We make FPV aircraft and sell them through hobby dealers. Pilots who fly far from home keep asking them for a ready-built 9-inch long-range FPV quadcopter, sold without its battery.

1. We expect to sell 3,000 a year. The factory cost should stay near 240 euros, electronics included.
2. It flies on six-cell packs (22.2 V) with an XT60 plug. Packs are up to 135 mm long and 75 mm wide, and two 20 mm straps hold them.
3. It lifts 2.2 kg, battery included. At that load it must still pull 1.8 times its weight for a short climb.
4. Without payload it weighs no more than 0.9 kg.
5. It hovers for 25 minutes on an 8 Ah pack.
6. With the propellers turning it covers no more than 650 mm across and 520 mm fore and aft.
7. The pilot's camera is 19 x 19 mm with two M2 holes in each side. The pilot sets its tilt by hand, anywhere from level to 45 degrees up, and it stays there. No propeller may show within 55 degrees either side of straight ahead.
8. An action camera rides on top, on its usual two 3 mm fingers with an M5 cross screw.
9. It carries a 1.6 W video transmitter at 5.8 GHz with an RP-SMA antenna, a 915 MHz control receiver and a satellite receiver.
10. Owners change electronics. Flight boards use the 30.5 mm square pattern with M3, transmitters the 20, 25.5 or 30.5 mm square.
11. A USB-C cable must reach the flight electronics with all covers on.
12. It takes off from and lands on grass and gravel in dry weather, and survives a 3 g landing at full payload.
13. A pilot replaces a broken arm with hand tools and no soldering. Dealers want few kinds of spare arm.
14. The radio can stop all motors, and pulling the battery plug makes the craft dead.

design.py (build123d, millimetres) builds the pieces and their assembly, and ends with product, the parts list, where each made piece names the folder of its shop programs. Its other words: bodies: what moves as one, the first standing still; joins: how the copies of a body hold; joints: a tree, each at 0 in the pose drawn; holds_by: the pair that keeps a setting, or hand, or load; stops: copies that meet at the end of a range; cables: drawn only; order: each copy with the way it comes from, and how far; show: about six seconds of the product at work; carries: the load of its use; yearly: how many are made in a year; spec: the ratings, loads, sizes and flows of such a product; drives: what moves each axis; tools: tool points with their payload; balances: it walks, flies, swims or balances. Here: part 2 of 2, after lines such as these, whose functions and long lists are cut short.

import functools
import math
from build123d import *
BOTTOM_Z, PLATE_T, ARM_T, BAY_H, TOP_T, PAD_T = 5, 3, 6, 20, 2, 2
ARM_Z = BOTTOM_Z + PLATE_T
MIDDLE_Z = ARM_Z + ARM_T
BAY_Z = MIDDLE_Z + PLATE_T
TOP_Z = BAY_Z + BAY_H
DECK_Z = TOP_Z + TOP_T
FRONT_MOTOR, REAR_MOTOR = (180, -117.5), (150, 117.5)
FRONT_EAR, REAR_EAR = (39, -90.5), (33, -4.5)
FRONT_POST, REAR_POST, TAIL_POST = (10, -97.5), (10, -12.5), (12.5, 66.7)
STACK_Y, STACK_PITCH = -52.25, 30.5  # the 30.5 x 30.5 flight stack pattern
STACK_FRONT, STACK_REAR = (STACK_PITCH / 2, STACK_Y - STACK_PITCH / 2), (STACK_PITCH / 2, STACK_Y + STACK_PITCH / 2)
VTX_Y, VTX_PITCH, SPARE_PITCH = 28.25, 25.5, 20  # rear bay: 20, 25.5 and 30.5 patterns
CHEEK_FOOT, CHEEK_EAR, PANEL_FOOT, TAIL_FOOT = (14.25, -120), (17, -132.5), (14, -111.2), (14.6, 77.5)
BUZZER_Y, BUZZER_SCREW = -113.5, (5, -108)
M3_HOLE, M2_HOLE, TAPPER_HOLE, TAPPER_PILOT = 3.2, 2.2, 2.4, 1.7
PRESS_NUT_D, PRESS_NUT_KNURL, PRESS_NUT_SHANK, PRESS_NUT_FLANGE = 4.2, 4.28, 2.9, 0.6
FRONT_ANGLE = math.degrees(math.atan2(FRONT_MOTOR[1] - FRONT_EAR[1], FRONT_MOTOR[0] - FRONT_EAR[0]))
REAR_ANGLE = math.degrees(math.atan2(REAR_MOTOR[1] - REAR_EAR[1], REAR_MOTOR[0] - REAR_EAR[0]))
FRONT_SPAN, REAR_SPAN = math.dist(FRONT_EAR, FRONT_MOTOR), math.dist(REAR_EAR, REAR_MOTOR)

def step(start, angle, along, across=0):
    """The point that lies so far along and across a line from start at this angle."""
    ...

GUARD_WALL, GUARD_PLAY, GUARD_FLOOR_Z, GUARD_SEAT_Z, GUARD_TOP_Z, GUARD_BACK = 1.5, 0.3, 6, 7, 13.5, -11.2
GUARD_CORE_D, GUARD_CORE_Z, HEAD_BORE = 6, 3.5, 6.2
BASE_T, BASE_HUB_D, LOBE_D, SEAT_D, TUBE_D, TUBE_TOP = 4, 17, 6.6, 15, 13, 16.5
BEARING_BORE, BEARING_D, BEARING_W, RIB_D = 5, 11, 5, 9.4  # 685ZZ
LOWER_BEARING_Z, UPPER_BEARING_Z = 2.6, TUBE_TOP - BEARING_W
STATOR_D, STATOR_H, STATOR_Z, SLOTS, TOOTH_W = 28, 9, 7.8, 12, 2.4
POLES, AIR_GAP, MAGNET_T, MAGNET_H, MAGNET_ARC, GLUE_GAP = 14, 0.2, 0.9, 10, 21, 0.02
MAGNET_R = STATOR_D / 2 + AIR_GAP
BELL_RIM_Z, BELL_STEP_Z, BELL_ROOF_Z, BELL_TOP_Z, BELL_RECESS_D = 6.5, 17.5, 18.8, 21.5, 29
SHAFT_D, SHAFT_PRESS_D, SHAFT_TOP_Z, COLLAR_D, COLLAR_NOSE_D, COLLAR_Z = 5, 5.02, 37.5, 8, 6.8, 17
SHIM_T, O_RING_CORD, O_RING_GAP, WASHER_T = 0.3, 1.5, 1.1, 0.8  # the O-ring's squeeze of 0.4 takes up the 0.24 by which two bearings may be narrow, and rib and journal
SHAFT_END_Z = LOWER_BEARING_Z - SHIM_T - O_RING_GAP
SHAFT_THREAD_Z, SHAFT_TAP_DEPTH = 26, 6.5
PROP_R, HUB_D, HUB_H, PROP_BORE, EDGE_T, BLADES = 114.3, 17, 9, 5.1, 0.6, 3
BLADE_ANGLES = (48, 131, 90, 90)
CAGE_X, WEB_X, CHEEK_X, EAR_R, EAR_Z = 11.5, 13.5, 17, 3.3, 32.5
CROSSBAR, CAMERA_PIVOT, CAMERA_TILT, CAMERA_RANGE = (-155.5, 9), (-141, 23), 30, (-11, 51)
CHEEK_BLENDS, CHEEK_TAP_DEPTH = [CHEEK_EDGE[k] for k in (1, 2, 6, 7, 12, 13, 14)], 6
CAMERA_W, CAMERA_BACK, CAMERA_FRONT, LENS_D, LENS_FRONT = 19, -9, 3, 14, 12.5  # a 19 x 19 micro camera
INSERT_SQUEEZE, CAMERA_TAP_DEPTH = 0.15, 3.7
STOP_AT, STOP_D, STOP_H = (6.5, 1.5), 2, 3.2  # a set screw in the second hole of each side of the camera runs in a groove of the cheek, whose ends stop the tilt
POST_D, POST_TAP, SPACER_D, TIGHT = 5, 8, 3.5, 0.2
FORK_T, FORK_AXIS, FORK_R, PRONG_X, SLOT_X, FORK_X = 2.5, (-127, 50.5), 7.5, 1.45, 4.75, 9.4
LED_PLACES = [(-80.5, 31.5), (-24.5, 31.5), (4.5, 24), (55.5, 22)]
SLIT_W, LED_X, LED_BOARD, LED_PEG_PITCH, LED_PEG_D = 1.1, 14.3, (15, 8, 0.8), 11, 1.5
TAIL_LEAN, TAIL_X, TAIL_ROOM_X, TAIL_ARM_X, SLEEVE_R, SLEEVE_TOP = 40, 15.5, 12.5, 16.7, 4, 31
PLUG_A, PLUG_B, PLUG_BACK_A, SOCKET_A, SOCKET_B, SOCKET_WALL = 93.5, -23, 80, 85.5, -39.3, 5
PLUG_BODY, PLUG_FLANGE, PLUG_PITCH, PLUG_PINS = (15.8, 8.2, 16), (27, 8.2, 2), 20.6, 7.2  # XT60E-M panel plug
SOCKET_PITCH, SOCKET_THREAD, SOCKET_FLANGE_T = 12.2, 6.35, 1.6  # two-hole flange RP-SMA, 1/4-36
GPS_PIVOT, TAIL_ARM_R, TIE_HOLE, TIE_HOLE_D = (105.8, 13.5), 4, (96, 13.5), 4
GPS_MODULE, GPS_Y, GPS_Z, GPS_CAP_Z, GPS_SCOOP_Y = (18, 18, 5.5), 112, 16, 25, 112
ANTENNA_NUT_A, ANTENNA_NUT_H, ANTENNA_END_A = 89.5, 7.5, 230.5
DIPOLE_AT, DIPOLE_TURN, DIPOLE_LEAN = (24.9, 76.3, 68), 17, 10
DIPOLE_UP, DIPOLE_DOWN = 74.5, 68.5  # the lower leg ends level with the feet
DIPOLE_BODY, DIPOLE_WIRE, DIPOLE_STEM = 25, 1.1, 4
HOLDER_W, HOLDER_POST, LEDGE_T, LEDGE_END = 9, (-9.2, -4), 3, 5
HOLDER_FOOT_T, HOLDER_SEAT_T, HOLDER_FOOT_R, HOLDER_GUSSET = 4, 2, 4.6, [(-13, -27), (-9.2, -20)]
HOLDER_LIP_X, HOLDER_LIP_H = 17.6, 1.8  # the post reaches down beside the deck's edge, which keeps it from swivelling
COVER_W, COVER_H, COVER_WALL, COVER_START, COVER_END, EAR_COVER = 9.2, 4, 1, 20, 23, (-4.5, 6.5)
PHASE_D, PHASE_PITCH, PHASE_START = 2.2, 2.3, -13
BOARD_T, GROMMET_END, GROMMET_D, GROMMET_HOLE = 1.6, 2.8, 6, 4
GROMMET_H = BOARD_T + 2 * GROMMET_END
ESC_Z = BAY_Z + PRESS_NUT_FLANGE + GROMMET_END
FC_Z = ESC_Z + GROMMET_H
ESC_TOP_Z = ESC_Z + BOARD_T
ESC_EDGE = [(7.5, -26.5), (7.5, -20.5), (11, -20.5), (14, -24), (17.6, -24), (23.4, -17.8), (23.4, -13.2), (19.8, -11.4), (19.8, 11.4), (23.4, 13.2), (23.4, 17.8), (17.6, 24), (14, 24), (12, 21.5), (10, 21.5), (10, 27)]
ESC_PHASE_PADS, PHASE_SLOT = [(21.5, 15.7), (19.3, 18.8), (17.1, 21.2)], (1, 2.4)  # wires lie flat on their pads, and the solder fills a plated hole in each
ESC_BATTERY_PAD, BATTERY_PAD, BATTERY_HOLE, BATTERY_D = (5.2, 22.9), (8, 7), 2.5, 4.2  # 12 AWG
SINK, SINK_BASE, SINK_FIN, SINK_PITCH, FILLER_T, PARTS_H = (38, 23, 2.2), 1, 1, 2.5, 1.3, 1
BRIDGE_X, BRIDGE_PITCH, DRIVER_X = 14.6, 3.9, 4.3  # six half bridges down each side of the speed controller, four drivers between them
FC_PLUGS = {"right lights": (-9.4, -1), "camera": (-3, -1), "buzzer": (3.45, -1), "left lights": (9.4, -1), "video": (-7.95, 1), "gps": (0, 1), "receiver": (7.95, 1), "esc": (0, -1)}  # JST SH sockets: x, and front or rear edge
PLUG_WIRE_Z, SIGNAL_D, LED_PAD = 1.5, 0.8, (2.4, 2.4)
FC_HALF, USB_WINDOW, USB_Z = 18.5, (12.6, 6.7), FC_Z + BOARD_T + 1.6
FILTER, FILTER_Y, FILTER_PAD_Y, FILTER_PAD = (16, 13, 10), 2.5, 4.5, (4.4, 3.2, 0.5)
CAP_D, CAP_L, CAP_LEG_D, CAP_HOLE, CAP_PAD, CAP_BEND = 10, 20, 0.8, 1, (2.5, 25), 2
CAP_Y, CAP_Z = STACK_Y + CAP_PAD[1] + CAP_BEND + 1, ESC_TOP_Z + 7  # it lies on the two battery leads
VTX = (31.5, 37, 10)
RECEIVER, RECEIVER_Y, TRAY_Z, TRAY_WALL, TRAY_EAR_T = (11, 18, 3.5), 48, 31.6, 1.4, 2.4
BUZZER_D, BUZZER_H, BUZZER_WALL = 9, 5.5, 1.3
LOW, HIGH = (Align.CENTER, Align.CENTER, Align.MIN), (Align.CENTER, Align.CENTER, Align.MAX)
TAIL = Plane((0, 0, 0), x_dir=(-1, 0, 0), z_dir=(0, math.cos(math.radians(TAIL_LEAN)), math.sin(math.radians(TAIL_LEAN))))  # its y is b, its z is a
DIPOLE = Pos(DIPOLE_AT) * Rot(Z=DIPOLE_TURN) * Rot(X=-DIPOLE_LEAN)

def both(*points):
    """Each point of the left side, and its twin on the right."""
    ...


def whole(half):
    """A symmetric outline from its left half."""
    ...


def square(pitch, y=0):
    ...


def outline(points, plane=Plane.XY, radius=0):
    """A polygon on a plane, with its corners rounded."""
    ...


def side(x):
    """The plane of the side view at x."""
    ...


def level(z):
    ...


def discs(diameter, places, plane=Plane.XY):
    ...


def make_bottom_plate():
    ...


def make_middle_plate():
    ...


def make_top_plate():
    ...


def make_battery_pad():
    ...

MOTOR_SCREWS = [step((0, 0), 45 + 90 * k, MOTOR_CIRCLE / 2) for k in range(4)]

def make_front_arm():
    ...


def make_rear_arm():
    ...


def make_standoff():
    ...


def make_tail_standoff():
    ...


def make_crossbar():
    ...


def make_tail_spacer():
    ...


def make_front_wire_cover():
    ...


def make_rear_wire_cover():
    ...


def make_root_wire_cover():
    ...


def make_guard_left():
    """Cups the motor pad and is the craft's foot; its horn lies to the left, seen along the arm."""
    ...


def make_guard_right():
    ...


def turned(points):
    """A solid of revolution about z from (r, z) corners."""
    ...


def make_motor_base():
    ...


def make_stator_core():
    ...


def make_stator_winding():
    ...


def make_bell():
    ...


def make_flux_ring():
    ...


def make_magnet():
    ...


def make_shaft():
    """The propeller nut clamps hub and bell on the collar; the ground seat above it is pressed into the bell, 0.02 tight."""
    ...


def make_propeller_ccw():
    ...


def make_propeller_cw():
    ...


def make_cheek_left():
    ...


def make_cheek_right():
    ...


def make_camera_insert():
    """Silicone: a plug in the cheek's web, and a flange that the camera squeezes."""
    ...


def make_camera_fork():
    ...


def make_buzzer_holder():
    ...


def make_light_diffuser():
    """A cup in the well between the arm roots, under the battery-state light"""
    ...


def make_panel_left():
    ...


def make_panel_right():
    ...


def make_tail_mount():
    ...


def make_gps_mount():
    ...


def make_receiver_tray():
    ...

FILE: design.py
def make_dipole_holder():
    """Stands under the rear left deck screw. The dipole's stem plugs into the post, and its legs lie in the slits of two ledges."""
    back, front = HOLDER_POST
    clear, top = DIPOLE_BODY / 2, DIPOLE_BODY / 2 + LEDGE_T
    frame = Plane(DIPOLE)
    comb = [(HOLDER_GUSSET[0][0], -36), (front, -36), (front, -top), (LEDGE_END, -top), (LEDGE_END, -clear), (front, -clear), (front, clear), (LEDGE_END, clear), (LEDGE_END, top), (back + 1.5, top), (back, top - 1.5),
            *reversed(HOLDER_GUSSET)]
    with BuildPart() as holder:
        extrude(outline(comb, Plane(frame.origin, frame.x_dir, -frame.y_dir)), HOLDER_W / 2, both=True)
        fillet([e for e in holder.edges() if abs(frame.to_local_coords(e.center()).X - LEDGE_END) < 0.01 and e.length < HOLDER_W - 1], 2.5)
        with BuildSketch(frame):
            with Locations((LEDGE_END / 2 + 0.2, 0)):
                SlotOverall(LEDGE_END + 1.8, DIPOLE_WIRE + 0.2)
        extrude(amount=top, both=True, mode=Mode.SUBTRACT)
        extrude(discs(DIPOLE_STEM - TIGHT, [(0, 0)], Plane(frame.from_local_coords((back, 0, 0)), frame.y_dir, frame.x_dir)), front - back, mode=Mode.SUBTRACT)
        split(bisect_by=level(DECK_Z - HOLDER_LIP_H))
        with Locations((HOLDER_LIP_X, TAIL_POST[1], DECK_Z)):
            Box(20, 30, HOLDER_LIP_H, align=(Align.MAX, Align.CENTER, Align.MAX), mode=Mode.SUBTRACT)
        with BuildSketch(level(DECK_Z)):
            with Locations(Pos(TAIL_POST) * Rot(Z=DIPOLE_TURN)):
                Circle(HOLDER_FOOT_R)
                Rectangle(8, 2 * HOLDER_FOOT_R, align=(Align.MIN, Align.CENTER))
        extrude(amount=HOLDER_FOOT_T)
        extrude(discs(M3_HOLE, [TAIL_POST], level(DECK_Z)), HOLDER_SEAT_T, mode=Mode.SUBTRACT)
        extrude(discs(HEAD_BORE, [TAIL_POST], level(DECK_Z + HOLDER_SEAT_T)), 10, mode=Mode.SUBTRACT)
    return holder.part


# ---- Boards
def stack_board(edge, radius):
    with BuildPart() as board:
        extrude(outline(edge, radius=radius), BOARD_T)
        extrude(discs(GROMMET_HOLE, square(STACK_PITCH)), BOARD_T, mode=Mode.SUBTRACT)
    return board.part


def speed_controller_blank():
    return stack_board(whole(ESC_EDGE), 0.9)


def make_speed_controller():
    with BuildPart() as board:
        add(speed_controller_blank())
        with BuildSketch():
            with Locations(*both(*[(x, way * y) for x, y in ESC_PHASE_PADS for way in (1, -1)])):
                SlotOverall(PHASE_SLOT[1], PHASE_SLOT[0], rotation=90)
        extrude(amount=BOARD_T, mode=Mode.SUBTRACT)
        extrude(discs(BATTERY_HOLE, both(ESC_BATTERY_PAD)), BOARD_T, mode=Mode.SUBTRACT)
        extrude(discs(CAP_HOLE, both(CAP_PAD)), BOARD_T, mode=Mode.SUBTRACT)
    return board.part


def sink_section():
    """Across the craft: a base with low fins that run fore and aft."""
    width, _, height = SINK
    count = int(width / 2 / SINK_PITCH)
    comb = [(width / 2 - k * SINK_PITCH - across, z) for k in range(count) for across, z in ((0, SINK_BASE), (0, height), (SINK_FIN, height), (SINK_FIN, SINK_BASE))]
    return whole([(width / 2, 0), *comb[1:]])


def make_heat_sink():
    with BuildPart() as sink:
        extrude(outline(sink_section(), Plane.XZ), SINK[1] / 2, both=True)
    return sink.part


def make_gap_filler():
    """As cured between board and heat sink, over the switches and the drivers."""
    width, length, _ = SINK
    with BuildPart() as filler:
        Box(width, length, FILLER_T, align=LOW)
        with Locations(*both((BRIDGE_X, 0))):
            Box(BRIDGE_PITCH, length, PARTS_H, align=LOW, mode=Mode.SUBTRACT)
        Box(2 * DRIVER_X + 10.4, length, PARTS_H, align=LOW, mode=Mode.SUBTRACT)
    return filler.part


def make_flight_controller():
    return stack_board(whole([(FC_HALF, -FC_HALF), (FC_HALF, FC_HALF)]), 3)


def make_light_board():
    length, width, thickness = LED_BOARD
    with BuildPart() as board:
        with BuildSketch():
            RectangleRounded(length, width, 1)
        extrude(amount=thickness)
        extrude(discs(LED_PEG_D + 0.3, both((LED_PEG_PITCH / 2, 0))), thickness, mode=Mode.SUBTRACT)
    return board.part


# ---- Bought parts
def screw(d, length, head_d, head_h, key, flange=0):
    """A button head with a hexagon socket; with a flange, ISO 7380-2."""
    rim = 0.25 + 0.35 * bool(flange)
    with BuildPart() as part:
        with BuildSketch(Plane.XZ):
            with BuildLine():
                top, edge = (key * 0.62, head_h), (head_d / 2, rim)
                Polyline(top, (0, head_h), (0, -length), (d / 2 - 0.3, -length), (d / 2, 0.3 - length), (d / 2, 0), (max(head_d, flange) / 2, 0), *([(flange / 2, rim)] if flange else []), edge)
                RadiusArc(edge, top, -head_d * 0.5)
            make_face()
        revolve(axis=Axis.Z)
        with BuildSketch(level(head_h)):
            RegularPolygon(key / 2, 6, major_radius=False)
        extrude(amount=-0.65 * head_h, mode=Mode.SUBTRACT)
    return part.part


def make_button_screw(length):
    return screw(3, length, 5.7, 1.65, 2)


def make_wide_screw():
    return screw(3, 8, 5.2, 1.65, 2, 6.9)


def pan_screw(d, length, head_d, head_h):
    with BuildPart() as part:
        Cylinder(head_d / 2, head_h, align=LOW)
        fillet(part.edges().sort_by(Axis.Z)[-1], head_h * 0.5)
        Cylinder(d / 2, length, align=HIGH)
        chamfer(part.edges().sort_by(Axis.Z)[0], d * 0.12)
        with Locations((0, 0, head_h)):
            for turn in (0, 90):
                Box(d, 0.5, head_h * 0.55, rotation=(0, 0, turn), align=HIGH, mode=Mode.SUBTRACT)
    return part.part


def make_m2_screw(length):
    return pan_screw(2, length, 4, 1.6)


def make_tapper(length):
    return pan_screw(2.2, length, 4.2, 1.8)


def make_stop_screw():
    with BuildPart() as part:
        Cylinder(STOP_D / 2, 6, align=HIGH)
        chamfer(part.edges().sort_by(Axis.Z)[0], 0.24)
        with BuildSketch():
            RegularPolygon(0.45, 6, major_radius=False)
        extrude(amount=-1.2, mode=Mode.SUBTRACT)
    return part.part


def tube(outer, inner, height):
    with BuildPart() as part:
        Cylinder(outer / 2, height, align=LOW)
        Cylinder(inner / 2, height, align=LOW, mode=Mode.SUBTRACT)
    return part.part


def make_press_nut():
    return turned([(1.5, -PRESS_NUT_SHANK), (PRESS_NUT_KNURL / 2, -PRESS_NUT_SHANK), (PRESS_NUT_KNURL / 2, 0), (2.8, 0), (2.8, PRESS_NUT_FLANGE), (1.5, PRESS_NUT_FLANGE)])


def make_stack_nut():
    with BuildPart() as nut:
        with BuildSketch():
            RegularPolygon(2.75, 6, major_radius=False, rotation=30)
            Circle(1.5, mode=Mode.SUBTRACT)
        extrude(amount=2.4)
    return nut.part


def make_prop_nut():
    with BuildPart() as nut:
        with BuildSketch():
            RegularPolygon(4, 6, major_radius=False)
        extrude(amount=4.4)
        Cone(5.4, 4.6, 1.2, align=LOW)
        Cylinder(3.8, 6, align=LOW)
        fillet(nut.edges().sort_by(Axis.Z)[-1], 0.8)
        Cylinder(2.5, 6, align=LOW, mode=Mode.SUBTRACT)
    return nut.part


def make_o_ring():
    with BuildPart() as ring:
        Torus((BEARING_BORE + O_RING_CORD) / 2, O_RING_CORD / 2)
    return ring.part


def make_grommet():
    r, waist = GROMMET_D / 2, GROMMET_HOLE / 2
    return turned([(1.5, 0), (r - 0.4, 0), (r, 0.6), (r, GROMMET_END), (waist, GROMMET_END), (waist, GROMMET_END + BOARD_T), (r, GROMMET_END + BOARD_T), (r, GROMMET_H - 0.6), (r - 0.4, GROMMET_H), (1.5, GROMMET_H)])


def make_camera():
    """Looks along z; the tapped side holes lie on x."""
    with BuildPart() as camera:
        with BuildSketch(level(CAMERA_BACK)):
            RectangleRounded(CAMERA_W, CAMERA_W, 1.5)
        extrude(amount=CAMERA_FRONT - CAMERA_BACK)
        lens = LENS_D / 2
        revolve(outline([(0, 0), (lens + 0.8, 0), (lens + 0.8, CAMERA_FRONT + 1), (6, CAMERA_FRONT + 2.5), (6, 8), (lens, 8.5), (lens, LENS_FRONT - 0.6), (lens - 0.6, LENS_FRONT), (5, LENS_FRONT), (5, LENS_FRONT - 1), (0, LENS_FRONT - 1)], Plane.XZ), Axis.Z)
        for x in (-CAMERA_W / 2, CAMERA_W / 2 - CAMERA_TAP_DEPTH):
            extrude(discs(2, [(0, 0), STOP_AT], side(x)), CAMERA_TAP_DEPTH, mode=Mode.SUBTRACT)
    return camera.part


def make_camera_lens():
    with BuildPart() as lens:
        with BuildSketch(Plane.XZ):
            with BuildLine():
                Polyline((0, LENS_FRONT + 0.6), (0, LENS_FRONT - 1), (5, LENS_FRONT - 1), (5, LENS_FRONT - 0.4))
                RadiusArc((5, LENS_FRONT - 0.4), (0, LENS_FRONT + 0.6), -13)
            make_face()
        revolve(axis=Axis.Z)
    return lens.part


def make_transmitter():
    w, length, h = VTX
    with BuildPart() as unit:
        with BuildSketch():
            RectangleRounded(w, length, 2)
        extrude(amount=h)
        with Locations((0, 0, h)):
            with GridLocations(3, 0, 7, 1):  # cooling fins
                Box(1.6, length, 2, align=HIGH, mode=Mode.SUBTRACT)
        extrude(discs(2, square(VTX_PITCH)), 4.5, mode=Mode.SUBTRACT)
    return unit.part


def module(size, cover_size):
    """A board with a shielded or potted block on it."""
    w, length, h = size
    with BuildPart() as unit:
        Box(w, length, 1.2, align=LOW)
        Box(*cover_size, h, align=LOW)
    return unit.part


def make_receiver():
    return module(RECEIVER, (9, 13))


def make_gps_module():
    return module(GPS_MODULE, (15, 15))


def make_spark_filter():
    """Four solder terminals on top: the plug's leads come to the rear pair, the speed controller's leave the front pair; plus is on the left."""
    with BuildPart() as unit:
        with BuildSketch():
            RectangleRounded(*FILTER[:2], 1)
        extrude(amount=FILTER[2] - FILTER_PAD[2])
        with BuildSketch(Plane.XY.offset(FILTER[2])):
            with GridLocations(2 * ESC_BATTERY_PAD[0], 2 * FILTER_PAD_Y, 2, 2):
                Rectangle(*FILTER_PAD[:2])
        extrude(amount=-FILTER_PAD[2])
    return unit.part


def make_capacitor():
    """Its can lies along y; its own legs bend down into the battery pads."""
    r, reach = CAP_D / 2, CAP_Y - STACK_Y - CAP_PAD[1]
    can = [(0, 0), (r - 0.5, 0), (r, 0.5), (r, 2), (r - 0.5, 2.7), (r, 3.4), (r, CAP_L - 0.5), (r - 0.5, CAP_L), (0, CAP_L)]
    with BuildPart() as capacitor:
        revolve(outline(can), Axis.Y)
        for x, _ in both(CAP_PAD):
            with BuildLine(side(x)):
                FilletPolyline((0, 0), (-reach, 0), (-reach, ESC_Z - 0.5 - CAP_Z), radius=CAP_BEND)
            with BuildSketch(Plane.XZ):
                with Locations((x, 0)):
                    Circle(CAP_LEG_D / 2)
            sweep()
    return capacitor.part


def make_buzzer():
    r = BUZZER_D / 2
    return turned([(0, 1), (1, 1), (1, 0), (r, 0), (r, BUZZER_H), (0, BUZZER_H)])


def make_battery_plug():
    """XT60E-M; its face lies on z = 0."""
    w, h, depth = PLUG_BODY
    with BuildPart() as plug:
        for size in (PLUG_BODY, PLUG_FLANGE):
            with BuildSketch():
                RectangleRounded(*size[:2], 1)
            extrude(amount=-size[2])
        extrude(outline([(-7, -3.3), (5, -3.3), (7, -1.4), (7, 1.4), (5, 3.3), (-7, 3.3)]), -8, mode=Mode.SUBTRACT)
        extrude(discs(3.5, both((PLUG_PINS / 2, 0))), -depth, mode=Mode.SUBTRACT)
        extrude(discs(TAPPER_HOLE, both((PLUG_PITCH / 2, 0))), -PLUG_FLANGE[2], mode=Mode.SUBTRACT)
    return plug.part


def make_plug_pin():
    end = PLUG_BODY[2] + 2.5
    return turned([(0, -1), (1.2, -1), (1.75, -1.8), (1.75, -end), (0, -end)])


def make_antenna_socket():
    with BuildPart() as socket:
        with BuildSketch():
            SlotOverall(16.4, 5.8)
            Circle(3.6)
        extrude(amount=SOCKET_FLANGE_T)
        Cylinder(SOCKET_THREAD / 2, 9.5, align=LOW)
        Cylinder(2.1, 6, align=HIGH)
        extrude(discs(TAPPER_HOLE, both((SOCKET_PITCH / 2, 0))), SOCKET_FLANGE_T, mode=Mode.SUBTRACT)
    return socket.part


def make_antenna_nut():
    with BuildPart() as nut:
        with BuildSketch():
            RegularPolygon(4, 6, major_radius=False, rotation=30)
        extrude(amount=ANTENNA_NUT_H)
        Cylinder(SOCKET_THREAD / 2, 5.5, align=LOW, mode=Mode.SUBTRACT)
    return nut.part


def make_video_antenna():
    end = ANTENNA_END_A - ANTENNA_NUT_A
    return turned([(0, ANTENNA_NUT_H), (4.4, ANTENNA_NUT_H), (4.2, 13), (2.6, 16), (2.1, 27), (1.7, 28), (1.7, end - 16), (6, end - 16), (6.6, end - 15.2), (5.8, end - 0.8), (5, end), (0, end)])

def make_dipole():
    wire, half = DIPOLE_WIRE / 2, DIPOLE_BODY / 2
    leg = lambda end: [(1.9, half), (wire, half), (wire, end - 12.5), (1.5, end - 12), (1.5, end - 0.8), (0.8, end), (0, end)]
    with BuildPart() as dipole:
        revolve(outline([(r, -z) for r, z in reversed(leg(DIPOLE_DOWN))] + [(2.7, -4), (2.7, 4)] + leg(DIPOLE_UP), Plane.XZ), Axis.Z)
        extrude(discs(DIPOLE_STEM, [(0, 0)], side(HOLDER_POST[0])), -HOLDER_POST[0])
    return dipole.part


# ---- Places
OVER = Rot(X=180)
ROTORS = ["front left", "front right", "rear left", "rear right"]
ARM_LINES = [(FRONT_EAR, FRONT_ANGLE, FRONT_SPAN), ((-FRONT_EAR[0], FRONT_EAR[1]), 180 - FRONT_ANGLE, FRONT_SPAN), (REAR_EAR, REAR_ANGLE, REAR_SPAN), ((-REAR_EAR[0], REAR_EAR[1]), 180 - REAR_ANGLE, REAR_SPAN)]
ARM_ROOTS = [Pos(ear) * Rot(Z=angle) for ear, angle, _ in ARM_LINES]  # x runs out along the arm
ARM_TIPS = [root * Pos(X=span) for root, (_, _, span) in zip(ARM_ROOTS, ARM_LINES)]
MOTORS = [tip * Pos(Z=MIDDLE_Z) for tip in ARM_TIPS]
PROPS = [Pos(*at, MIDDLE_Z + BELL_TOP_Z) * Rot(Z=angle) for at, angle in zip(both(FRONT_MOTOR, REAR_MOTOR), BLADE_ANGLES)]
CAMERA = Pos(0, *CAMERA_PIVOT) * Rot(X=90 - CAMERA_TILT)
PLUG = TAIL.location * Pos(0, PLUG_B, PLUG_A)
SOCKET = TAIL.location * Pos(0, SOCKET_B, SOCKET_A)
ANTENNA = TAIL.location * Pos(0, SOCKET_B, ANTENNA_NUT_A)
LIGHTS = [Plane((hand * (LED_X - LED_BOARD[2]), y, z), x_dir=(0, hand, 0), z_dir=(hand, 0, 0)).location for hand in (1, -1) for y, z in LED_PLACES]
STACK = both(STACK_FRONT, STACK_REAR)


def from_above(z, places):
    return [Pos(x, y, z) for x, y in places]


def from_below(z, places):
    return [Pos(x, y, z) * OVER for x, y in places]


def from_sides(x, place):
    return [Pos(hand * x, *place) * Rot(Y=hand * 90) for hand in (1, -1)]


if __name__ == "__main__":
    front_arm, rear_arm, insert, root_cover = make_front_arm(), make_rear_arm(), make_camera_insert(), make_root_wire_cover()
    front_cover, rear_cover, post, tail_post = make_front_wire_cover(), make_rear_wire_cover(), make_standoff(), make_tail_standoff()
    guard_left, guard_right, ccw, cw = make_guard_left(), make_guard_right(), make_propeller_ccw(), make_propeller_cw()
    base, core, winding, bell, ring, magnet, shaft = make_motor_base(), make_stator_core(), make_stator_winding(), make_bell(), make_flux_ring(), make_magnet(), make_shaft()
    outer_ring, inner_ring, washer, o_ring = tube(BEARING_D, 7.3, BEARING_W), tube(6.9, BEARING_BORE, BEARING_W), tube(9, 3.2, WASHER_T), make_o_ring()
    shim = tube(7, BEARING_BORE + 0.05, SHIM_T)
    m3 = {length: make_button_screw(length) for length in (5, 6, 8, 11, 12, 16, 30)}
    m2 = {length: make_m2_screw(length) for length in (6, 8)}
    tapper = {length: make_tapper(length) for length in (6.5, 8)}
    wide, press_nut, stack_nut, prop_nut, grommet, light, pin = make_wide_screw(), make_press_nut(), make_stack_nut(), make_prop_nut(), make_grommet(), make_light_board(), make_plug_pin()
    stop_screw, turned_over = make_stop_screw(), Pos(Z=MIDDLE_Z) * Rot(Y=180)
    assembly = Compound(children=[
        Pos(Z=BOTTOM_Z) * make_bottom_plate(),  # Bottom plate-1
        Pos(Z=MIDDLE_Z) * make_middle_plate(),  # Middle plate-1
        Pos(Z=TOP_Z) * make_top_plate(),  # Top plate-1
        Pos(Z=DECK_Z) * make_battery_pad(),  # Battery pad-1
        *[place * front_arm for place in (Pos(Z=ARM_Z), turned_over)],  # Front arm
        *[place * rear_arm for place in (Pos(Z=ARM_Z), turned_over)],  # Rear arm
        Pos(0, STACK_Y, ARM_Z) * make_light_diffuser(),  # Light diffuser-1
        *[place * press_nut for place in from_above(BAY_Z, both(FRONT_EAR, REAR_EAR) + STACK)],  # Press nut
        *[place * m3[12] for place in from_below(BOTTOM_Z, both(FRONT_EAR, REAR_EAR))],  # Arm screw
        *[place * m3[30] for place in from_below(BOTTOM_Z, STACK)],  # Stack screw
        *[place * post for place in from_above(BAY_Z, both(FRONT_POST, REAR_POST))],  # Standoff
        *[place * m3[16] for place in from_below(BOTTOM_Z, both(FRONT_POST, REAR_POST))],  # Standoff screw
        *[place * tail_post for place in from_above(ARM_Z, both(TAIL_POST))],  # Tail standoff
        *[place * m3[8] for place in from_below(BOTTOM_Z, both(TAIL_POST)) + from_below(MIDDLE_Z, both(CHEEK_FOOT)) + from_above(DECK_Z + HOLDER_SEAT_T, [TAIL_POST])],  # Frame screw
        *[place * m3[6] for place in from_above(DECK_Z, both(REAR_POST) + both(TAIL_POST)[1:])],  # Deck screw
        *[root * Pos(COVER_START, 0, MIDDLE_Z) * front_cover for root in ARM_ROOTS[:2]],  # Front wire cover
        *[root * Pos(COVER_START, 0, MIDDLE_Z) * rear_cover for root in ARM_ROOTS[2:]],  # Rear wire cover
        *[root * Pos(EAR_COVER[0], 0, BAY_Z) * root_cover for root in ARM_ROOTS],  # Root wire cover
        *[ARM_TIPS[k] * guard_left for k in (1, 2)],  # Guard left
        *[ARM_TIPS[k] * guard_right for k in (0, 3)],  # Guard right
        *[tip * place * m3[11] for tip in ARM_TIPS for place in from_below(GUARD_SEAT_Z, MOTOR_SCREWS)],  # Motor screw
        *[motor * base for motor in MOTORS],  # Motor base
        *[motor * core for motor in MOTORS],  # Stator core
        *[motor * winding for motor in MOTORS],  # Stator winding
        *[motor * Pos(Z=z) * outer_ring for motor in MOTORS for z in (LOWER_BEARING_Z, UPPER_BEARING_Z)],  # Bearing outer ring
        *[motor * Pos(Z=z) * inner_ring for motor in MOTORS for z in (LOWER_BEARING_Z, UPPER_BEARING_Z)],  # Bearing inner ring
        *[motor * bell for motor in MOTORS],  # Bell
        *[motor * ring for motor in MOTORS],  # Flux ring
        *[motor * Rot(Z=360 / POLES * k) * magnet for motor in MOTORS for k in range(POLES)],  # Magnet
        *[motor * shaft for motor in MOTORS],  # Shaft
        *[motor * Pos(Z=LOWER_BEARING_Z - SHIM_T) * shim for motor in MOTORS],  # Shim
        *[motor * Pos(Z=SHAFT_END_Z + O_RING_GAP / 2) * o_ring for motor in MOTORS],  # O-ring
        *[motor * Pos(Z=SHAFT_END_Z - WASHER_T) * washer for motor in MOTORS],  # Shaft washer
        *[motor * Pos(Z=SHAFT_END_Z - WASHER_T) * OVER * m3[5] for motor in MOTORS],  # Shaft screw
        *[PROPS[k] * ccw for k in (0, 3)],  # Propeller CCW
        *[PROPS[k] * cw for k in (1, 2)],  # Propeller CW
        *[place * Pos(Z=HUB_H) * prop_nut for place in PROPS],  # Propeller nut
        Pos() * make_cheek_left(),  # Cheek left-1
        Pos() * make_cheek_right(),  # Cheek right-1
        Pos(-CAGE_X, *CROSSBAR) * Rot(Y=90) * make_crossbar(),  # Crossbar-1
        *[place * m3[12] for place in from_sides(CHEEK_X, CROSSBAR)],  # Crossbar screw
        *[place * insert for place in (Pos(), Pos(Y=2 * CAMERA_PIVOT[0]) * Rot(Z=180))],  # Camera insert
        CAMERA * make_camera(),  # Camera-1
        CAMERA * make_camera_lens(),  # Camera lens-1
        *[place * m2[6] for place in from_sides(WEB_X, CAMERA_PIVOT)],  # Camera screw
        *[CAMERA * place * stop_screw for place in from_sides(CAMERA_W / 2 + STOP_H, STOP_AT)],  # Stop screw
        Pos() * make_camera_fork(),  # Camera fork-1
        *[place * wide for place in from_above(DECK_Z + FORK_T, both(CHEEK_EAR, FRONT_POST))],  # Fork screw
        Pos() * make_buzzer_holder(),  # Buzzer holder-1
        Pos(0, BUZZER_Y, BAY_Z) * make_buzzer(),  # Buzzer-1
        Pos() * make_panel_left(),  # Panel left-1
        Pos() * make_panel_right(),  # Panel right-1
        *[place * light for place in LIGHTS],  # Light board
        *[place * tapper[8] for place in from_below(MIDDLE_Z, both(BUZZER_SCREW, PANEL_FOOT)) + from_below(BOTTOM_Z, both(TAIL_FOOT)) + [PLUG * Pos(at) for at in both((PLUG_PITCH / 2, 0))]],  # Tapping screw
        *[place * grommet for z in (ESC_Z, FC_Z) for place in from_above(z - GROMMET_END, STACK)],  # Grommet
        Pos(0, STACK_Y, ESC_Z) * make_speed_controller(),  # Speed controller-1
        Pos(0, STACK_Y, ESC_TOP_Z) * make_gap_filler(),  # Gap filler-1
        Pos(0, STACK_Y, ESC_TOP_Z + FILLER_T) * make_heat_sink(),  # Heat sink-1
        Pos(0, STACK_Y, FC_Z) * make_flight_controller(),  # Flight controller-1
        *[place * stack_nut for place in from_above(FC_Z + BOARD_T + GROMMET_END, STACK)],  # Stack nut
        Pos(0, FILTER_Y, ARM_Z) * make_spark_filter(),  # Spark filter-1
        Pos(0, CAP_Y, CAP_Z) * make_capacitor(),  # Capacitor-1
        Pos(0, VTX_Y, ARM_Z) * make_transmitter(),  # Video transmitter-1
        *[place * m2[6] for place in from_below(BOTTOM_Z, square(VTX_PITCH, VTX_Y))],  # Transmitter screw
        Pos() * make_receiver_tray(),  # Receiver tray-1
        Pos(0, RECEIVER_Y, TRAY_Z + 1) * make_receiver(),  # Receiver-1
        Pos() * make_tail_mount(),  # Tail mount-1
        PLUG * make_battery_plug(),  # Battery plug-1
        *[PLUG * Pos(at) * pin for at in both((PLUG_PINS / 2, 0))],  # Plug pin
        SOCKET * make_antenna_socket(),  # Antenna socket-1
        *[SOCKET * Pos(x, y, SOCKET_FLANGE_T) * tapper[6.5] for x, y in both((SOCKET_PITCH / 2, 0))],  # Socket screw
        ANTENNA * make_antenna_nut(),  # Antenna nut-1
        ANTENNA * make_video_antenna(),  # Video antenna-1
        Pos(-TAIL_ROOM_X, *GPS_PIVOT) * Rot(Y=90) * make_tail_spacer(),  # Tail spacer-1
        *[place * m2[8] for place in from_sides(TAIL_ARM_X, GPS_PIVOT)],  # Spacer screw
        Pos() * make_gps_mount(),  # GPS mount-1
        Pos(0, GPS_Y, GPS_Z) * make_gps_module(),  # GPS module-1
        Pos() * make_dipole_holder(),  # Dipole holder-1
        DIPOLE * make_dipole(),  # Dipole-1
    ])


def made(folder, material, finish, **more):
    return {"folder": folder, "material": material, "finish": finish, **more}


def bought(name, material, finish, grams, **more):
    return {"bought": name, "material": material, "finish": finish, "grams": grams, **more}


def thread(d, pitch, start, end, male=False):
    return {"male": male, "d": d, "pitch": pitch, "from": list(start), "to": list(end)}


def tapped_ends(length, d=3, pitch=0.5):
    return [thread(d, pitch, (0, 0, 0), (0, 0, POST_TAP)), thread(d, pitch, (0, 0, length), (0, 0, length - POST_TAP))]


def cheek_threads(hand):
    (ex, ey), (fx, fy) = CHEEK_EAR, CHEEK_FOOT
    return [thread(3, 0.5, (hand * ex, ey, TOP_Z), (hand * ex, ey, EAR_Z)), thread(3, 0.5, (hand * fx, fy, BAY_Z), (hand * fx, fy, BAY_Z + CHEEK_TAP_DEPTH))]


def copies(name, *numbers):
    return [f"{name}-{n}" for n in numbers]


def first(name, count):
    return copies(name, *range(1, count + 1))


def put(names, way=None, travel=40):
    names = [names] if isinstance(names, str) else names
    return {"put": names, "from": list(way), "travel": travel} if way else {"put": names}


CARBON, BLACK, RED, ANODISED, STEEL = "#3a3b3d plastic", "#232325 plastic", "#e0202a plastic", "#2b2b2d anodised", "stainless steel"
GUNMETAL = "#4a4b4f anodised"
LAMINATE, ALLOY = "phenolic laminate", "aluminium 7075-T6"
STATOR = "wound stator 2809, 12 slots, 800 KV, 25.2 V 45 A"
FPV_CAMERA = "FPV camera 19 x 19, 1200 lines, 2.5 mm lens, 5 V 0.6 W"
XT60 = "XT60E-M panel plug, 60 A"
ANTENNA_UNIT = "video antenna 5.8 GHz, RP-SMA, 140 long"
UP, DOWN, LEFT, RIGHT, FORE, AFT = (0, 0, 1), (0, 0, -1), (1, 0, 0), (-1, 0, 0), (0, -1, 0), (0, 1, 0)
OUT = tuple(TAIL.z_dir)
PROP_NAMES = ["Propeller CCW-1", "Propeller CW-1", "Propeller CW-2", "Propeller CCW-2"]
GUARD_NAMES = ["Guard right-1", "Guard left-1", "Guard left-2", "Guard right-2"]
ARM_NAMES = first("Front arm", 2) + first("Rear arm", 2)
COVER_NAMES = first("Front wire cover", 2) + first("Rear wire cover", 2)
TILT_RANGE = [end - CAMERA_TILT for end in CAMERA_RANGE]
SPIN = (1, -1, -1, 1)  # the front blades sweep outward past the camera


def magnets(n):
    return copies("Magnet", *range(POLES * (n - 1) + 1, POLES * n + 1))


def rotor_body(n):
    """The inner rings slide on the journal; the O-ring's preload turns them with it."""
    return [f"{name}-{n}" for name in ("Bell", "Flux ring", "Shaft", "Shim", "O-ring", "Shaft washer", "Shaft screw", "Propeller nut")] + magnets(n) + copies("Bearing inner ring", 2 * n - 1, 2 * n) + [PROP_NAMES[n - 1]]


def motor_joins(n):
    return [[f"Stator core-{n}", f"Motor base-{n}", "glue"], [f"Flux ring-{n}", f"Bell-{n}", "glue"], [f"Shaft-{n}", f"Bell-{n}", "press"],
            *[[ring, f"Motor base-{n}", "press"] for ring in copies("Bearing outer ring", 2 * n - 1, 2 * n)],
            [f"Shaft screw-{n}", f"Shaft-{n}", "glue"],  # removable thread lock
            *[[magnet, f"Flux ring-{n}", "glue"] for magnet in magnets(n)]]


def motor_steps(n):
    bearing = lambda k: [f"Bearing outer ring-{k}", f"Bearing inner ring-{k}"]
    return [
        {"group": f"rotor {n}", "steps": [put(f"Bell-{n}"), put(f"Shaft-{n}", DOWN), put(f"Flux ring-{n}", DOWN, 20), put(magnets(n), DOWN, 20)]},
        {"group": f"motor {n}", "steps": [put(f"Motor base-{n}"), put(bearing(2 * n - 1), DOWN, 15), put(bearing(2 * n), UP, 15), put([f"Stator core-{n}", f"Stator winding-{n}"], UP, 20),
                                          put(f"@rotor {n}", UP, 25), put(f"Shim-{n}", DOWN, 10), put(f"O-ring-{n}", DOWN, 10), put(f"Shaft washer-{n}", DOWN, 10), put(f"Shaft screw-{n}", DOWN, 12)]},
        put(f"@motor {n}", UP, 20), put(GUARD_NAMES[n - 1], DOWN, 15), put(copies("Motor screw", *range(4 * n - 3, 4 * n + 1)), DOWN, 22)]


def cable(d, colour, *points, last="frame"):
    """A wire through points, heading from each one's neighbour before to its neighbour after."""
    at = [Vector(p) for p in points]
    ways = [((at[k] - at[max(k - 1, 0)]).normalized() if k else Vector()) + ((at[k + 1] - at[k]).normalized() if k + 1 < len(at) else Vector()) for k in range(len(at))]
    bodies = ["frame"] * (len(at) - 1) + [last]
    return {"d": d, "finish": f"{colour} rubber", "through": [[body, [round(v, 2) for v in p], [round(v, 3) for v in way.normalized()]] for body, p, way in zip(bodies, at, ways)]}


def on(place, *point):
    return (place * Pos(*point)).position


def phase_wires(k):
    """From the speed controller's corner, over the plate's ear and along the arm, to the winding."""
    hand, way, root, span = (1, -1)[k % 2], (-1, 1)[k // 2], ARM_ROOTS[k], ARM_LINES[k][2]
    under, high, low = ESC_Z - PHASE_D / 2, BAY_Z + PRESS_NUT_FLANGE + PHASE_D / 2 + 0.05, MIDDLE_Z + PHASE_D / 2 + 0.1
    wires = []
    for lane, (x, y) in zip((-1, 0, 1), ESC_PHASE_PADS):
        v = lane * PHASE_PITCH * hand * way
        bend = (hand * (x - 0.2), STACK_Y - y - 8 + lane, under) if way < 0 else (hand * (x + 0.6), STACK_Y + y + 9 - lane, under)
        run = [(PHASE_START, high), (0, high), (EAR_COVER[1] + 2.5, high), (COVER_START, low), (span / 2, low), (span - COVER_END - 3, low)]
        wire = cable(PHASE_D, "black", (hand * x, STACK_Y + way * y, under), bend, *[on(root, s, v, z) for s, z in run], on(root, span - 11.5, v, MIDDLE_Z + STATOR_Z - 2.6))
        for point in wire["through"][2:-1]:
            point[2] = [round(c, 3) for c in Plane(root).x_dir]
        wires.append(wire)
    return wires


def battery_leads(hand, colour):
    """Soldered flat at both ends; the 25 mm between filter and speed controller let the board float on its grommets."""
    x, high, low = hand * ESC_BATTERY_PAD[0], ESC_TOP_Z + BATTERY_D / 2, ARM_Z + FILTER[2] + BATTERY_D / 2
    pin_end, pad = on(PLUG, -hand * PLUG_PINS / 2, 0, -PLUG_BODY[2] - 2.5), STACK_Y + ESC_BATTERY_PAD[1]
    leads = [cable(BATTERY_D, colour, pin_end, (x, 62, high + 1.4), (x, 48, high), (x, 28, high), (x, FILTER_Y + FILTER_PAD_Y, low)),
             cable(BATTERY_D, colour, (x, FILTER_Y - FILTER_PAD_Y, low), (x, CAP_Y + 5, high), (x, pad, high))]
    for point in leads[0]["through"][2:] + leads[1]["through"]:
        point[2] = list(FORE)
    return leads


def capacitor_tie():
    """Holds the can on the two battery leads."""
    x, z = ESC_BATTERY_PAD[0], ESC_TOP_Z + BATTERY_D / 2
    half = [step((0, CAP_Z), angle, CAP_D / 2 + 0.5) for angle in (90, 60, 30)] + [step((x, z), angle, BATTERY_D / 2 + 0.5) for angle in (20, -35, -90)]
    return cable(0.8, "black", *[(u, CAP_Y + 4.5, v) for u, v in whole(half)])


def socket_mouth(name):
    x, way = FC_PLUGS[name]
    return (x, STACK_Y + way * FC_HALF, FC_Z - PLUG_WIRE_Z if name == "esc" else FC_Z + BOARD_T + PLUG_WIRE_Z)


def harness(colours, *points, hand=1, last="frame"):
    """Thin wires side by side, in the order of the socket's pins; hand: the side of pin 1."""
    return [cable(SIGNAL_D, colour, *[Vector(p) + Vector(hand * ((len(colours) - 1) / 2 - k), 0, 0) for p in points], last=last) for k, colour in enumerate(colours)]


def light_wires(hand, pole, colour):
    """One pole of the chain of light boards along a panel."""
    x = hand * (LED_X - LED_BOARD[2] - SIGNAL_D / 2)
    pad = lambda k, end: (x, LED_PLACES[k][0] + end * LED_PAD[0], LED_PLACES[k][1] + pole * LED_PAD[1])
    start = Vector(socket_mouth("left lights" if hand > 0 else "right lights")) - Vector(pole / 2, 0, 0)
    over = [(hand * (10.5 + pole / 2), y, 34) for y in (STACK_FRONT[1] - 2, STACK_FRONT[1] + 3, STACK_REAR[1] - 3, STACK_REAR[1] + 2)]
    return [cable(SIGNAL_D, colour, start, (hand * 6.5, -78, start.Z + pole * 1.2), (hand * 6, -86, start.Z + pole * 2.4), (hand * 9.6, -89.6, start.Z + pole * 2.4), (hand * 12.8, -87, start.Z + pole * 2.4), pad(0, -1)),
            cable(SIGNAL_D, colour, pad(0, 1), *over, pad(1, -1)),
            cable(SIGNAL_D, colour, pad(1, 1), (hand * 12.2, -19.5, 30.5 + pole * 1.9), (hand * 13.6, REAR_POST[1], 27.5 + pole * 1.5), (hand * 12.2, -4, 25 + pole * 2.4), pad(2, -1)),
            cable(SIGNAL_D, colour, pad(2, 1), (hand * 12, 16, 24 + pole * 2.4), (hand * 12, 44, 22 + pole * 2.4), pad(3, -1))]


# Rails. Battery, 6S, 22.2 V (25.2 V full), 15 A in hover, 33 A with the full payload, 64 A at the motors' rated torque, 100 A for seconds at full thrust: XT60 -> 12 AWG -> anti-spark filter -> speed controller, with the capacitor's legs and a surge diode at its pads.
#   Each motor: one of the controller's four bridges, 20 A steady, over three 18 AWG wires; its shunt and comparator cut each pulse at 45 A. No brakes or encoders: the back-EMF gives the commutation.
#   Battery, 1 A: eight-wire harness -> flight controller (with the four throttle signals, the current and the telemetry) -> video transmitter, over its four-wire lead.
#   5 V, 1 A, from the flight controller's converter: camera, buzzer and each panel's chain of four light boards; behind a diode, and also from USB: receiver, GPS module and the 3.3 V regulator. Each has a lead and plug of its own.
#   3.3 V, 0.2 A, on the flight controller: processor, gyro, barometer and log memory.
# There is no fuse: the filter limits the inrush, bridges and converters limit their own current, and the flight controller watches the pack's voltage and counts its charge.
# Stop: the radio's arm switch, through the receiver, cuts all four bridges; the battery plug isolates the craft.
ESC_MOUTH = (0, STACK_Y + ESC_EDGE[0][1], ESC_Z - PLUG_WIRE_Z)
OVER_CAP_Z = TOP_Z - 1.2
CABLES = [
    *[wire for k in range(4) for wire in phase_wires(k)],
    *battery_leads(1, "red"), *battery_leads(-1, "black"), capacitor_tie(),
    *harness(("red", "black", "yellow", "green", "white", "white", "white", "white"), ESC_MOUTH, (0, -81, 19.4), (0, -84.3, 23), (0, -80.5, 26.6), socket_mouth("esc")),
    *harness(("red", "black", "yellow"), socket_mouth("camera"), (-3, -81, 30), (-3, -93, 21), (-2.5, -107, 33), (0, -121, 25), on(CAMERA, 0, 5, CAMERA_BACK), hand=-1, last="camera"),  # its wave is the slack for the tilt
    *harness(("red", "black"), socket_mouth("buzzer"), (3, -82, 30.5), (2, -100, 27), (1, -109, 25), (0, BUZZER_Y, BAY_Z + BUZZER_H), hand=-1),
    *harness(("red", "black", "white", "yellow"), socket_mouth("receiver"), (7, -29, 32), (4.8, -21, OVER_CAP_Z), (4.6, -6, OVER_CAP_Z), (3.5, 12, 33.6), (0, 30, 33.4), (0, RECEIVER_Y - RECEIVER[1] / 2, TRAY_Z + 1.8)),
    *harness(("red", "black", "yellow", "white"), socket_mouth("video"), (-7, -29, 32), (-4.8, -21, OVER_CAP_Z), (-4.6, -6, OVER_CAP_Z), (-9.4, 4, 29), (-9.4, 10, 22), (-9.4, 15, ARM_Z + VTX[2] + 0.4)),
    *harness(("red", "black", "white", "yellow"), socket_mouth("gps"), (0, -29, 32), (0, -22, OVER_CAP_Z), (0, -13.5, OVER_CAP_Z), (0, -5, OVER_CAP_Z), (0, 10, 28), (0, 42, 20.5), (1, 60, 14.5), (1.5, 80, 12.3), (0, 94, 13.8), (0, GPS_Y - GPS_MODULE[1] / 2, GPS_Z + 1)),
    *[wire for hand in (1, -1) for pole, colour in ((1, "red"), (-1, "black")) for wire in light_wires(hand, pole, colour)],
    cable(1.8, "#a87a55", (-5, VTX_Y + VTX[1] / 2, 13), (-4, 62, 13), (-1.5, 77, 15), on(SOCKET, 0, 0, -6)),
    # The dipole's lead drops through the open notch in the deck's rear edge, 10 behind the battery pad; it is plugged in before the deck goes on
    cable(DIPOLE_WIRE, "black", on(DIPOLE, HOLDER_POST[0], 0, 0), on(DIPOLE, -12.5, 0, 0), on(DIPOLE, -16, 0.6, -3.6), (7, 70.8, 50), (4.2, 70.4, DECK_Z + 1), (3.4, 69.4, TOP_Z - 1.4), (2, 65.5, TRAY_Z + 2.6),
          (0, RECEIVER_Y + RECEIVER[1] / 2, TRAY_Z + 2.6)),
]

product = {
    "name": "Long-range FPV quadcopter",
    "yearly": 3000,
    "balances": True,
    "pieces": {
        "Bottom plate": made("bottom_plate", LAMINATE, CARBON),
        "Middle plate": made("middle_plate", LAMINATE, CARBON),
        "Top plate": made("top_plate", LAMINATE, CARBON),
        "Front arm": made("front_arm", LAMINATE, CARBON),
        "Rear arm": made("rear_arm", LAMINATE, CARBON),
        "Battery pad": made("battery_pad", "rubber EPDM", "#2c2c2e rubber"),
        "Standoff": made("standoff", "aluminium 6061-T6", ANODISED, threads=tapped_ends(BAY_H)),
        "Tail standoff": made("tail_standoff", "aluminium 6061-T6", ANODISED, threads=tapped_ends(TOP_Z - ARM_Z)),
        "Crossbar": made("crossbar", "aluminium 6061-T6", GUNMETAL, threads=tapped_ends(2 * CAGE_X)),
        "Tail spacer": made("tail_spacer", "aluminium 6061-T6", ANODISED, threads=tapped_ends(2 * TAIL_ROOM_X, 2, 0.4)),
        "Front wire cover": made("front_wire_cover", "PVC", "#303033 plastic"),
        "Rear wire cover": made("rear_wire_cover", "PVC", "#303033 plastic"),
        "Root wire cover": made("root_wire_cover", "PVC", "#303033 plastic"),
        "Guard left": made("guard_left", "TPU", RED),
        "Guard right": made("guard_right", "TPU", RED),
        "Motor base": made("motor_base", ALLOY, ANODISED, threads=[thread(3, 0.5, (x, y, 0), (x, y, BASE_T)) for x, y in MOTOR_SCREWS]),
        "Bell": made("bell", ALLOY, ANODISED),
        "Flux ring": made("flux_ring", "mild steel S235", "nickel"),
        "Shaft": made("shaft", "stainless steel 420", STEEL, threads=[thread(5, 0.8, (0, 0, SHAFT_TOP_Z), (0, 0, SHAFT_THREAD_Z), True), thread(3, 0.5, (0, 0, SHAFT_END_Z), (0, 0, SHAFT_END_Z + SHAFT_TAP_DEPTH))]),
        "Propeller CCW": made("propeller_ccw", "PA6-GF30", "#3c3c3f plastic"),
        "Propeller CW": made("propeller_cw", "PA6-GF30", "#3c3c3f plastic"),
        "Cheek left": made("cheek_left", ALLOY, GUNMETAL, threads=cheek_threads(1)),
        "Cheek right": made("cheek_right", ALLOY, GUNMETAL, threads=cheek_threads(-1)),
        "Camera insert": made("camera_insert", "silicone", "#232325 rubber"),
        "Camera fork": made("camera_fork", "TPU", BLACK),
        "Buzzer holder": made("buzzer_holder", "TPU", BLACK),
        "Light diffuser": made("light_diffuser", "TPU", "#d8d8d8 plastic"),
        "Panel left": made("panel_left", "PC", BLACK),
        "Panel right": made("panel_right", "PC", BLACK),
        "Tail mount": made("tail_mount", "TPU", BLACK),
        "GPS mount": made("gps_mount", "TPU", BLACK),
        "Receiver tray": made("receiver_tray", "TPU", BLACK),
        "Dipole holder": made("dipole_holder", "TPU", RED),
        "Speed controller": made("speed_controller", "FR4", "black plastic"),
        "Heat sink": made("heat_sink", "aluminium 6063-T6", ANODISED),
        "Gap filler": bought("heat-conducting silicone adhesive, 3 W/m K", "silicone", "#8fa3b5 rubber", 1.5),
        "Flight controller": made("flight_controller", "FR4", "black plastic"),
        "Light board": made("light_board", "FR4", "white plastic"),
        "Stator core": bought(STATOR, "electrical steel", "#1e2a16 paint", 17),
        "Stator winding": bought(STATOR, "copper", "#7a5f24 paint", 12),
        "Magnet": bought(f"arc magnet N52H, {MAGNET_H} x {math.radians(MAGNET_ARC) * (MAGNET_R + MAGNET_T / 2):.1f} x {MAGNET_T}", "neodymium", "nickel", 0.36),
        "Bearing outer ring": {"bought": "BEARING 685"},
        "Bearing inner ring": {"bought": "BEARING 685"},
        "Shim": bought("shim washer 5 x 7 x 0.3", "brass", "brass", 0.05),
        "O-ring": {"bought": "ORING 5x1.5"},
        "Shaft washer": bought("large washer ISO7093 M3, 9 x 0.8", "mild steel", "zinc steel", 0.35),
        "Shaft screw": {"bought": "ISO7380 M3x5"},
        "Propeller nut": bought("flanged nylon-insert lock nut M5", "steel", "blackened steel", 1.5, threads=[thread(5, 0.8, (0, 0, 0), (0, 0, 6))]),
        "Press nut": bought("knurled press nut M3 for carbon plate", "steel", STEEL, 0.2, threads=[thread(3, 0.5, (0, 0, -PRESS_NUT_SHANK), (0, 0, PRESS_NUT_FLANGE))]),
        "Arm screw": {"bought": "ISO7380 M3x12", "finish": STEEL},
        "Stack screw": {"bought": "ISO7380 M3x30", "finish": STEEL},
        "Standoff screw": {"bought": "ISO7380 M3x16", "finish": STEEL},
        "Frame screw": {"bought": "ISO7380 M3x8", "finish": STEEL},
        "Deck screw": {"bought": "ISO7380 M3x6", "finish": STEEL},
        "Motor screw": bought("button head screw M3 x 11 with a thread-locking patch", "steel", "blackened steel", 0.7, threads=[thread(3, 0.5, (0, 0, 0), (0, 0, -11), True)]),
        "Crossbar screw": {"bought": "ISO7380 M3x12", "finish": STEEL},
        "Fork screw": bought("flanged button head screw M3 x 8, ISO 7380-2, with a thread-locking patch", "steel", STEEL, 0.7, threads=[thread(3, 0.5, (0, 0, 0), (0, 0, -8), True)]),
        "Camera screw": {"bought": "ISO7045 M2x6", "finish": STEEL},
        "Stop screw": {"bought": "ISO4026 M2x6"},
        "Transmitter screw": {"bought": "ISO7045 M2x6", "finish": STEEL},
        "Spacer screw": {"bought": "ISO7045 M2x8", "finish": STEEL},
        "Tapping screw": {"bought": "TAPPING 2.2x8", "finish": STEEL},

        "Socket screw": {"bought": "TAPPING 2.2x6.5", "finish": STEEL},
        "Stack nut": {"bought": "ISO4032 M3"},
        "Grommet": bought("flight stack grommet M3, for a 4 mm hole", "silicone", "#b02020 rubber", 0.15),
        "Camera": bought(FPV_CAMERA, "ABS", BLACK, 7, threads=[thread(2, 0.4, (hand * CAMERA_W / 2, *at), (hand * (CAMERA_W / 2 - CAMERA_TAP_DEPTH), *at)) for hand in (1, -1) for at in ((0, 0), STOP_AT)]),
        "Camera lens": bought(FPV_CAMERA, "glass", "#3a3448 plastic", 0.25),
        "Buzzer": bought("buzzer 9 x 5.5, 5 V 30 mA", "PBT", "black plastic", 0.8),
        "Spark filter": bought("anti-spark filter module, 6S 25.2 V 120 A", "FR4", "black plastic", 4),
        "Capacitor": bought("low-ESR capacitor 1000 uF 35 V, 10 x 20", "aluminium", "#1c2a55 plastic", 3),
        "Video transmitter": bought("video transmitter 5.8 GHz, 1.6 W, 7 to 34 V", "aluminium", ANODISED, 18.9, threads=[thread(2, 0.4, (x, y, 0), (x, y, 4.5)) for x, y in square(VTX_PITCH)]),
        "Receiver": bought("control receiver 915 MHz, 5 V 0.5 W", "FR4", "#1d3a24 plastic", 1),
        "GPS module": bought("satellite receiver 18 x 18, 5 V 0.2 W", "ceramic", "#b9a58a plastic", 5),
        "Battery plug": bought(XT60, "PA6", "black plastic", 2.5),
        "Plug pin": bought(XT60, "brass", "gold", 1.2),
        "Antenna socket": bought("RP-SMA flange socket with 80 mm coaxial lead", "brass", "gold", 3.5, threads=[thread(SOCKET_THREAD, 0.706, (0, 0, 3), (0, 0, 9.5), True)]),
        "Antenna nut": bought(ANTENNA_UNIT, "brass", "gold", 2, threads=[thread(SOCKET_THREAD, 0.706, (0, 0, 0), (0, 0, 5.5))]),
        "Video antenna": bought(ANTENNA_UNIT, "ABS", BLACK, 7),
        "Dipole": bought("T dipole antenna 915 MHz with coaxial lead", "ABS", BLACK, 3.5),
    },
    "bodies": {"frame": [], **{f"{name} rotor": rotor_body(n) for n, name in enumerate(ROTORS, 1)}, "camera": ["Camera-1", "Camera lens-1", *first("Camera screw", 2), *first("Stop screw", 2)]},
    "joins": [
        *[join for n in range(1, 5) for join in motor_joins(n)],
        *[[nut, "Middle plate-1", "press"] for nut in first("Press nut", 8)],
        *[[cover_name, arm_name, "glue"] for cover_name, arm_name in zip(COVER_NAMES, ARM_NAMES)],  # covers, pad and filter hold by adhesive tape, and peel off
        *[[cover_name, "Middle plate-1", "glue"] for cover_name in first("Root wire cover", 4)],
        *[[f"Light board-{k + 1}", "Panel left-1" if k < 4 else "Panel right-1", "glue"] for k in range(8)],
        *[[pin_name, "Battery plug-1", "press"] for pin_name in first("Plug pin", 2)],  # moulded into the bought plug
        *[[name, "Camera-1", "glue"] for name in first("Camera screw", 2) + first("Stop screw", 2)],  # removable thread lock
        *[[nut, name, "glue"] for nut, name in zip(first("Stack nut", 4), first("Stack screw", 4))],  # removable thread lock
        ["Frame screw-5", "Tail standoff-1", "glue"],  # removable thread lock
        ["Camera lens-1", "Camera-1", "glue"],  # the bought camera's front glass
        ["Battery pad-1", "Top plate-1", "glue"], ["Spark filter-1", "Bottom plate-1", "glue"],
        ["Capacitor-1", "Speed controller-1", "solder"], ["Gap filler-1", "Speed controller-1", "glue"], ["Heat sink-1", "Gap filler-1", "glue"],
        ["Buzzer-1", "Buzzer holder-1", "press"], ["Receiver-1", "Receiver tray-1", "press"], ["GPS module-1", "GPS mount-1", "press"], ["Tail spacer-1", "GPS mount-1", "press"], ["Dipole-1", "Dipole holder-1", "press"],
    ],
    "joints": [
        *[{"name": name, "type": "hinge", "on": "frame", "moves": f"{name} rotor", "at": [x, y, MIDDLE_Z + UPPER_BEARING_Z], "axis": [0, 0, 1]} for name, (x, y) in zip(ROTORS, both(FRONT_MOTOR, REAR_MOTOR))],
        {"name": "camera tilt", "type": "hinge", "on": "frame", "moves": "camera", "at": [0, *CAMERA_PIVOT], "axis": [-1, 0, 0], "range": TILT_RANGE, "holds_by": ["Camera insert-1", "Camera-1"]},
    ],
    "stops": [{"joint": "camera tilt", "at": end, "between": ["Stop screw-1", "Cheek left-1"]} for end in TILT_RANGE],
    "drives": [{"joint": name, "by": [f"Stator core-{n}", f"Flux ring-{n}"], "rated": 0.24, "peak": 0.53, "speed": 84000} for n, name in enumerate(ROTORS, 1)],
    "tools": [{"on": "Battery pad-1", "at": [0, -15, DECK_Z + PAD_T], "payload_kg": 2.2}],  # battery and straps are fitted by the pilot
    "carries": [{"on": ["Battery pad-1"], "newtons": 65}],  # the payload in a 3 g landing
    "cables": CABLES,
    "order": [
        put("Bottom plate-1"), *[put(name, UP, 15) for name in ARM_NAMES], put("Light diffuser-1", UP, 15),
        {"group": "middle", "steps": [put("Middle plate-1"), put(first("Press nut", 8), UP, 10)]}, put("@middle", UP, 15),
        put(first("Arm screw", 4), DOWN, 20), put(first("Stack screw", 4), DOWN), put(first("Standoff", 4), UP, 25), put(first("Standoff screw", 4), DOWN, 25),
        put(first("Tail standoff", 2), UP, 20), put(first("Frame screw", 2), DOWN, 15),
        *[entry for n in range(1, 5) for entry in motor_steps(n)],
        {"group": "speed controller", "steps": [put("Speed controller-1"), put("Gap filler-1", UP, 10), put("Heat sink-1", UP, 10), put(first("Grommet", 4), UP, 12)]}, put("@speed controller", UP, 25),
        put("Spark filter-1", UP, 35), put("Capacitor-1", UP, 25), put(COVER_NAMES, UP, 15), put(first("Root wire cover", 4), UP, 25),
        {"group": "flight controller", "steps": [put("Flight controller-1"), put(copies("Grommet", 5, 6, 7, 8), UP, 12)]}, put("@flight controller", UP, 20), put(first("Stack nut", 4), UP, 10),
        put("Video transmitter-1", UP, 35), put(first("Transmitter screw", 4), DOWN, 12),
        {"group": "buzzer", "steps": [put("Buzzer holder-1"), put("Buzzer-1", UP, 12)]}, put("@buzzer", UP, 25), put(first("Tapping screw", 2), DOWN, 20),
        {"group": "right cheek", "steps": [put("Cheek right-1"), put("Camera insert-2", LEFT, 10)]},
        {"group": "fpv camera", "steps": [put(["Camera-1", "Camera lens-1"]), put("Stop screw-1", LEFT, 10), put("Stop screw-2", RIGHT, 10)]},
        {"group": "cage", "steps": [put("Cheek left-1"), put("Camera insert-1", RIGHT, 10), put("Crossbar-1", RIGHT, 10), put("Crossbar screw-1", LEFT, 15), put("@fpv camera", RIGHT, 25),
                                    put("Camera screw-1", LEFT, 12), put("@right cheek", RIGHT, 15), put("Crossbar screw-2", RIGHT, 15), put("Camera screw-2", RIGHT, 12)]},
        put("@cage", FORE, 30), put(copies("Frame screw", 3, 4), DOWN, 20),
        {"group": "gps", "steps": [put("GPS mount-1"), put("GPS module-1", FORE, 25), put("Tail spacer-1", LEFT, 30)]},
        {"group": "tail", "steps": [put("Tail mount-1"), put(["Battery plug-1", *first("Plug pin", 2)], OUT, 25), put(copies("Tapping screw", 7, 8), OUT, 15), put("Antenna socket-1", OUT, 20),
                                    put(first("Socket screw", 2), OUT, 20), put("@gps", AFT, 20), put("Spacer screw-1", LEFT, 12), put("Spacer screw-2", RIGHT, 12)]},
        put("@tail", UP, 35), put(copies("Tapping screw", 5, 6), DOWN, 15),
        {"group": "left panel", "steps": [put("Panel left-1"), put(first("Light board", 4), RIGHT, 15)]}, put("@left panel", UP, 45),
        {"group": "right panel", "steps": [put("Panel right-1"), put(copies("Light board", 5, 6, 7, 8), LEFT, 15)]}, put("@right panel", UP, 45), put(copies("Tapping screw", 3, 4), DOWN, 20),
        {"group": "receiver", "steps": [put("Receiver tray-1"), put("Receiver-1", UP, 10)]}, put("@receiver", UP, 20),
        put("Top plate-1", UP, 20), put(first("Deck screw", 3), UP, 15), put("Camera fork-1", UP, 15), put(first("Fork screw", 4), UP, 25), put("Battery pad-1", UP, 15),
        put("Dipole holder-1", UP, 15), put("Frame screw-5", UP, 15), put("Dipole-1", tuple(Plane(DIPOLE).x_dir), 20), put(["Antenna nut-1", "Video antenna-1"], OUT, 15),
        put(PROP_NAMES, UP, 25), put(first("Propeller nut", 4), UP, 15),
    ],
    "show": [
        {"move": {"camera tilt": -CAMERA_TILT}, "seconds": 0.8},
        {"move": {"camera tilt": 10}, "seconds": 0.8},
        {"light": True, "seconds": 0.4},
        {"move": {name: way * 360 for name, way in zip(ROTORS, SPIN)}, "seconds": 1.2},
        {"move": {name: way * 2880 for name, way in zip(ROTORS, SPIN)}, "seconds": 3, "steady": True},
    ],
    "spec": {"grams": 776, "volts": 22.2, "loads": [{"on": name, "newtons": 17, "way": list(UP)} for name in ("Motor base-1", "Motor base-3")]},
}
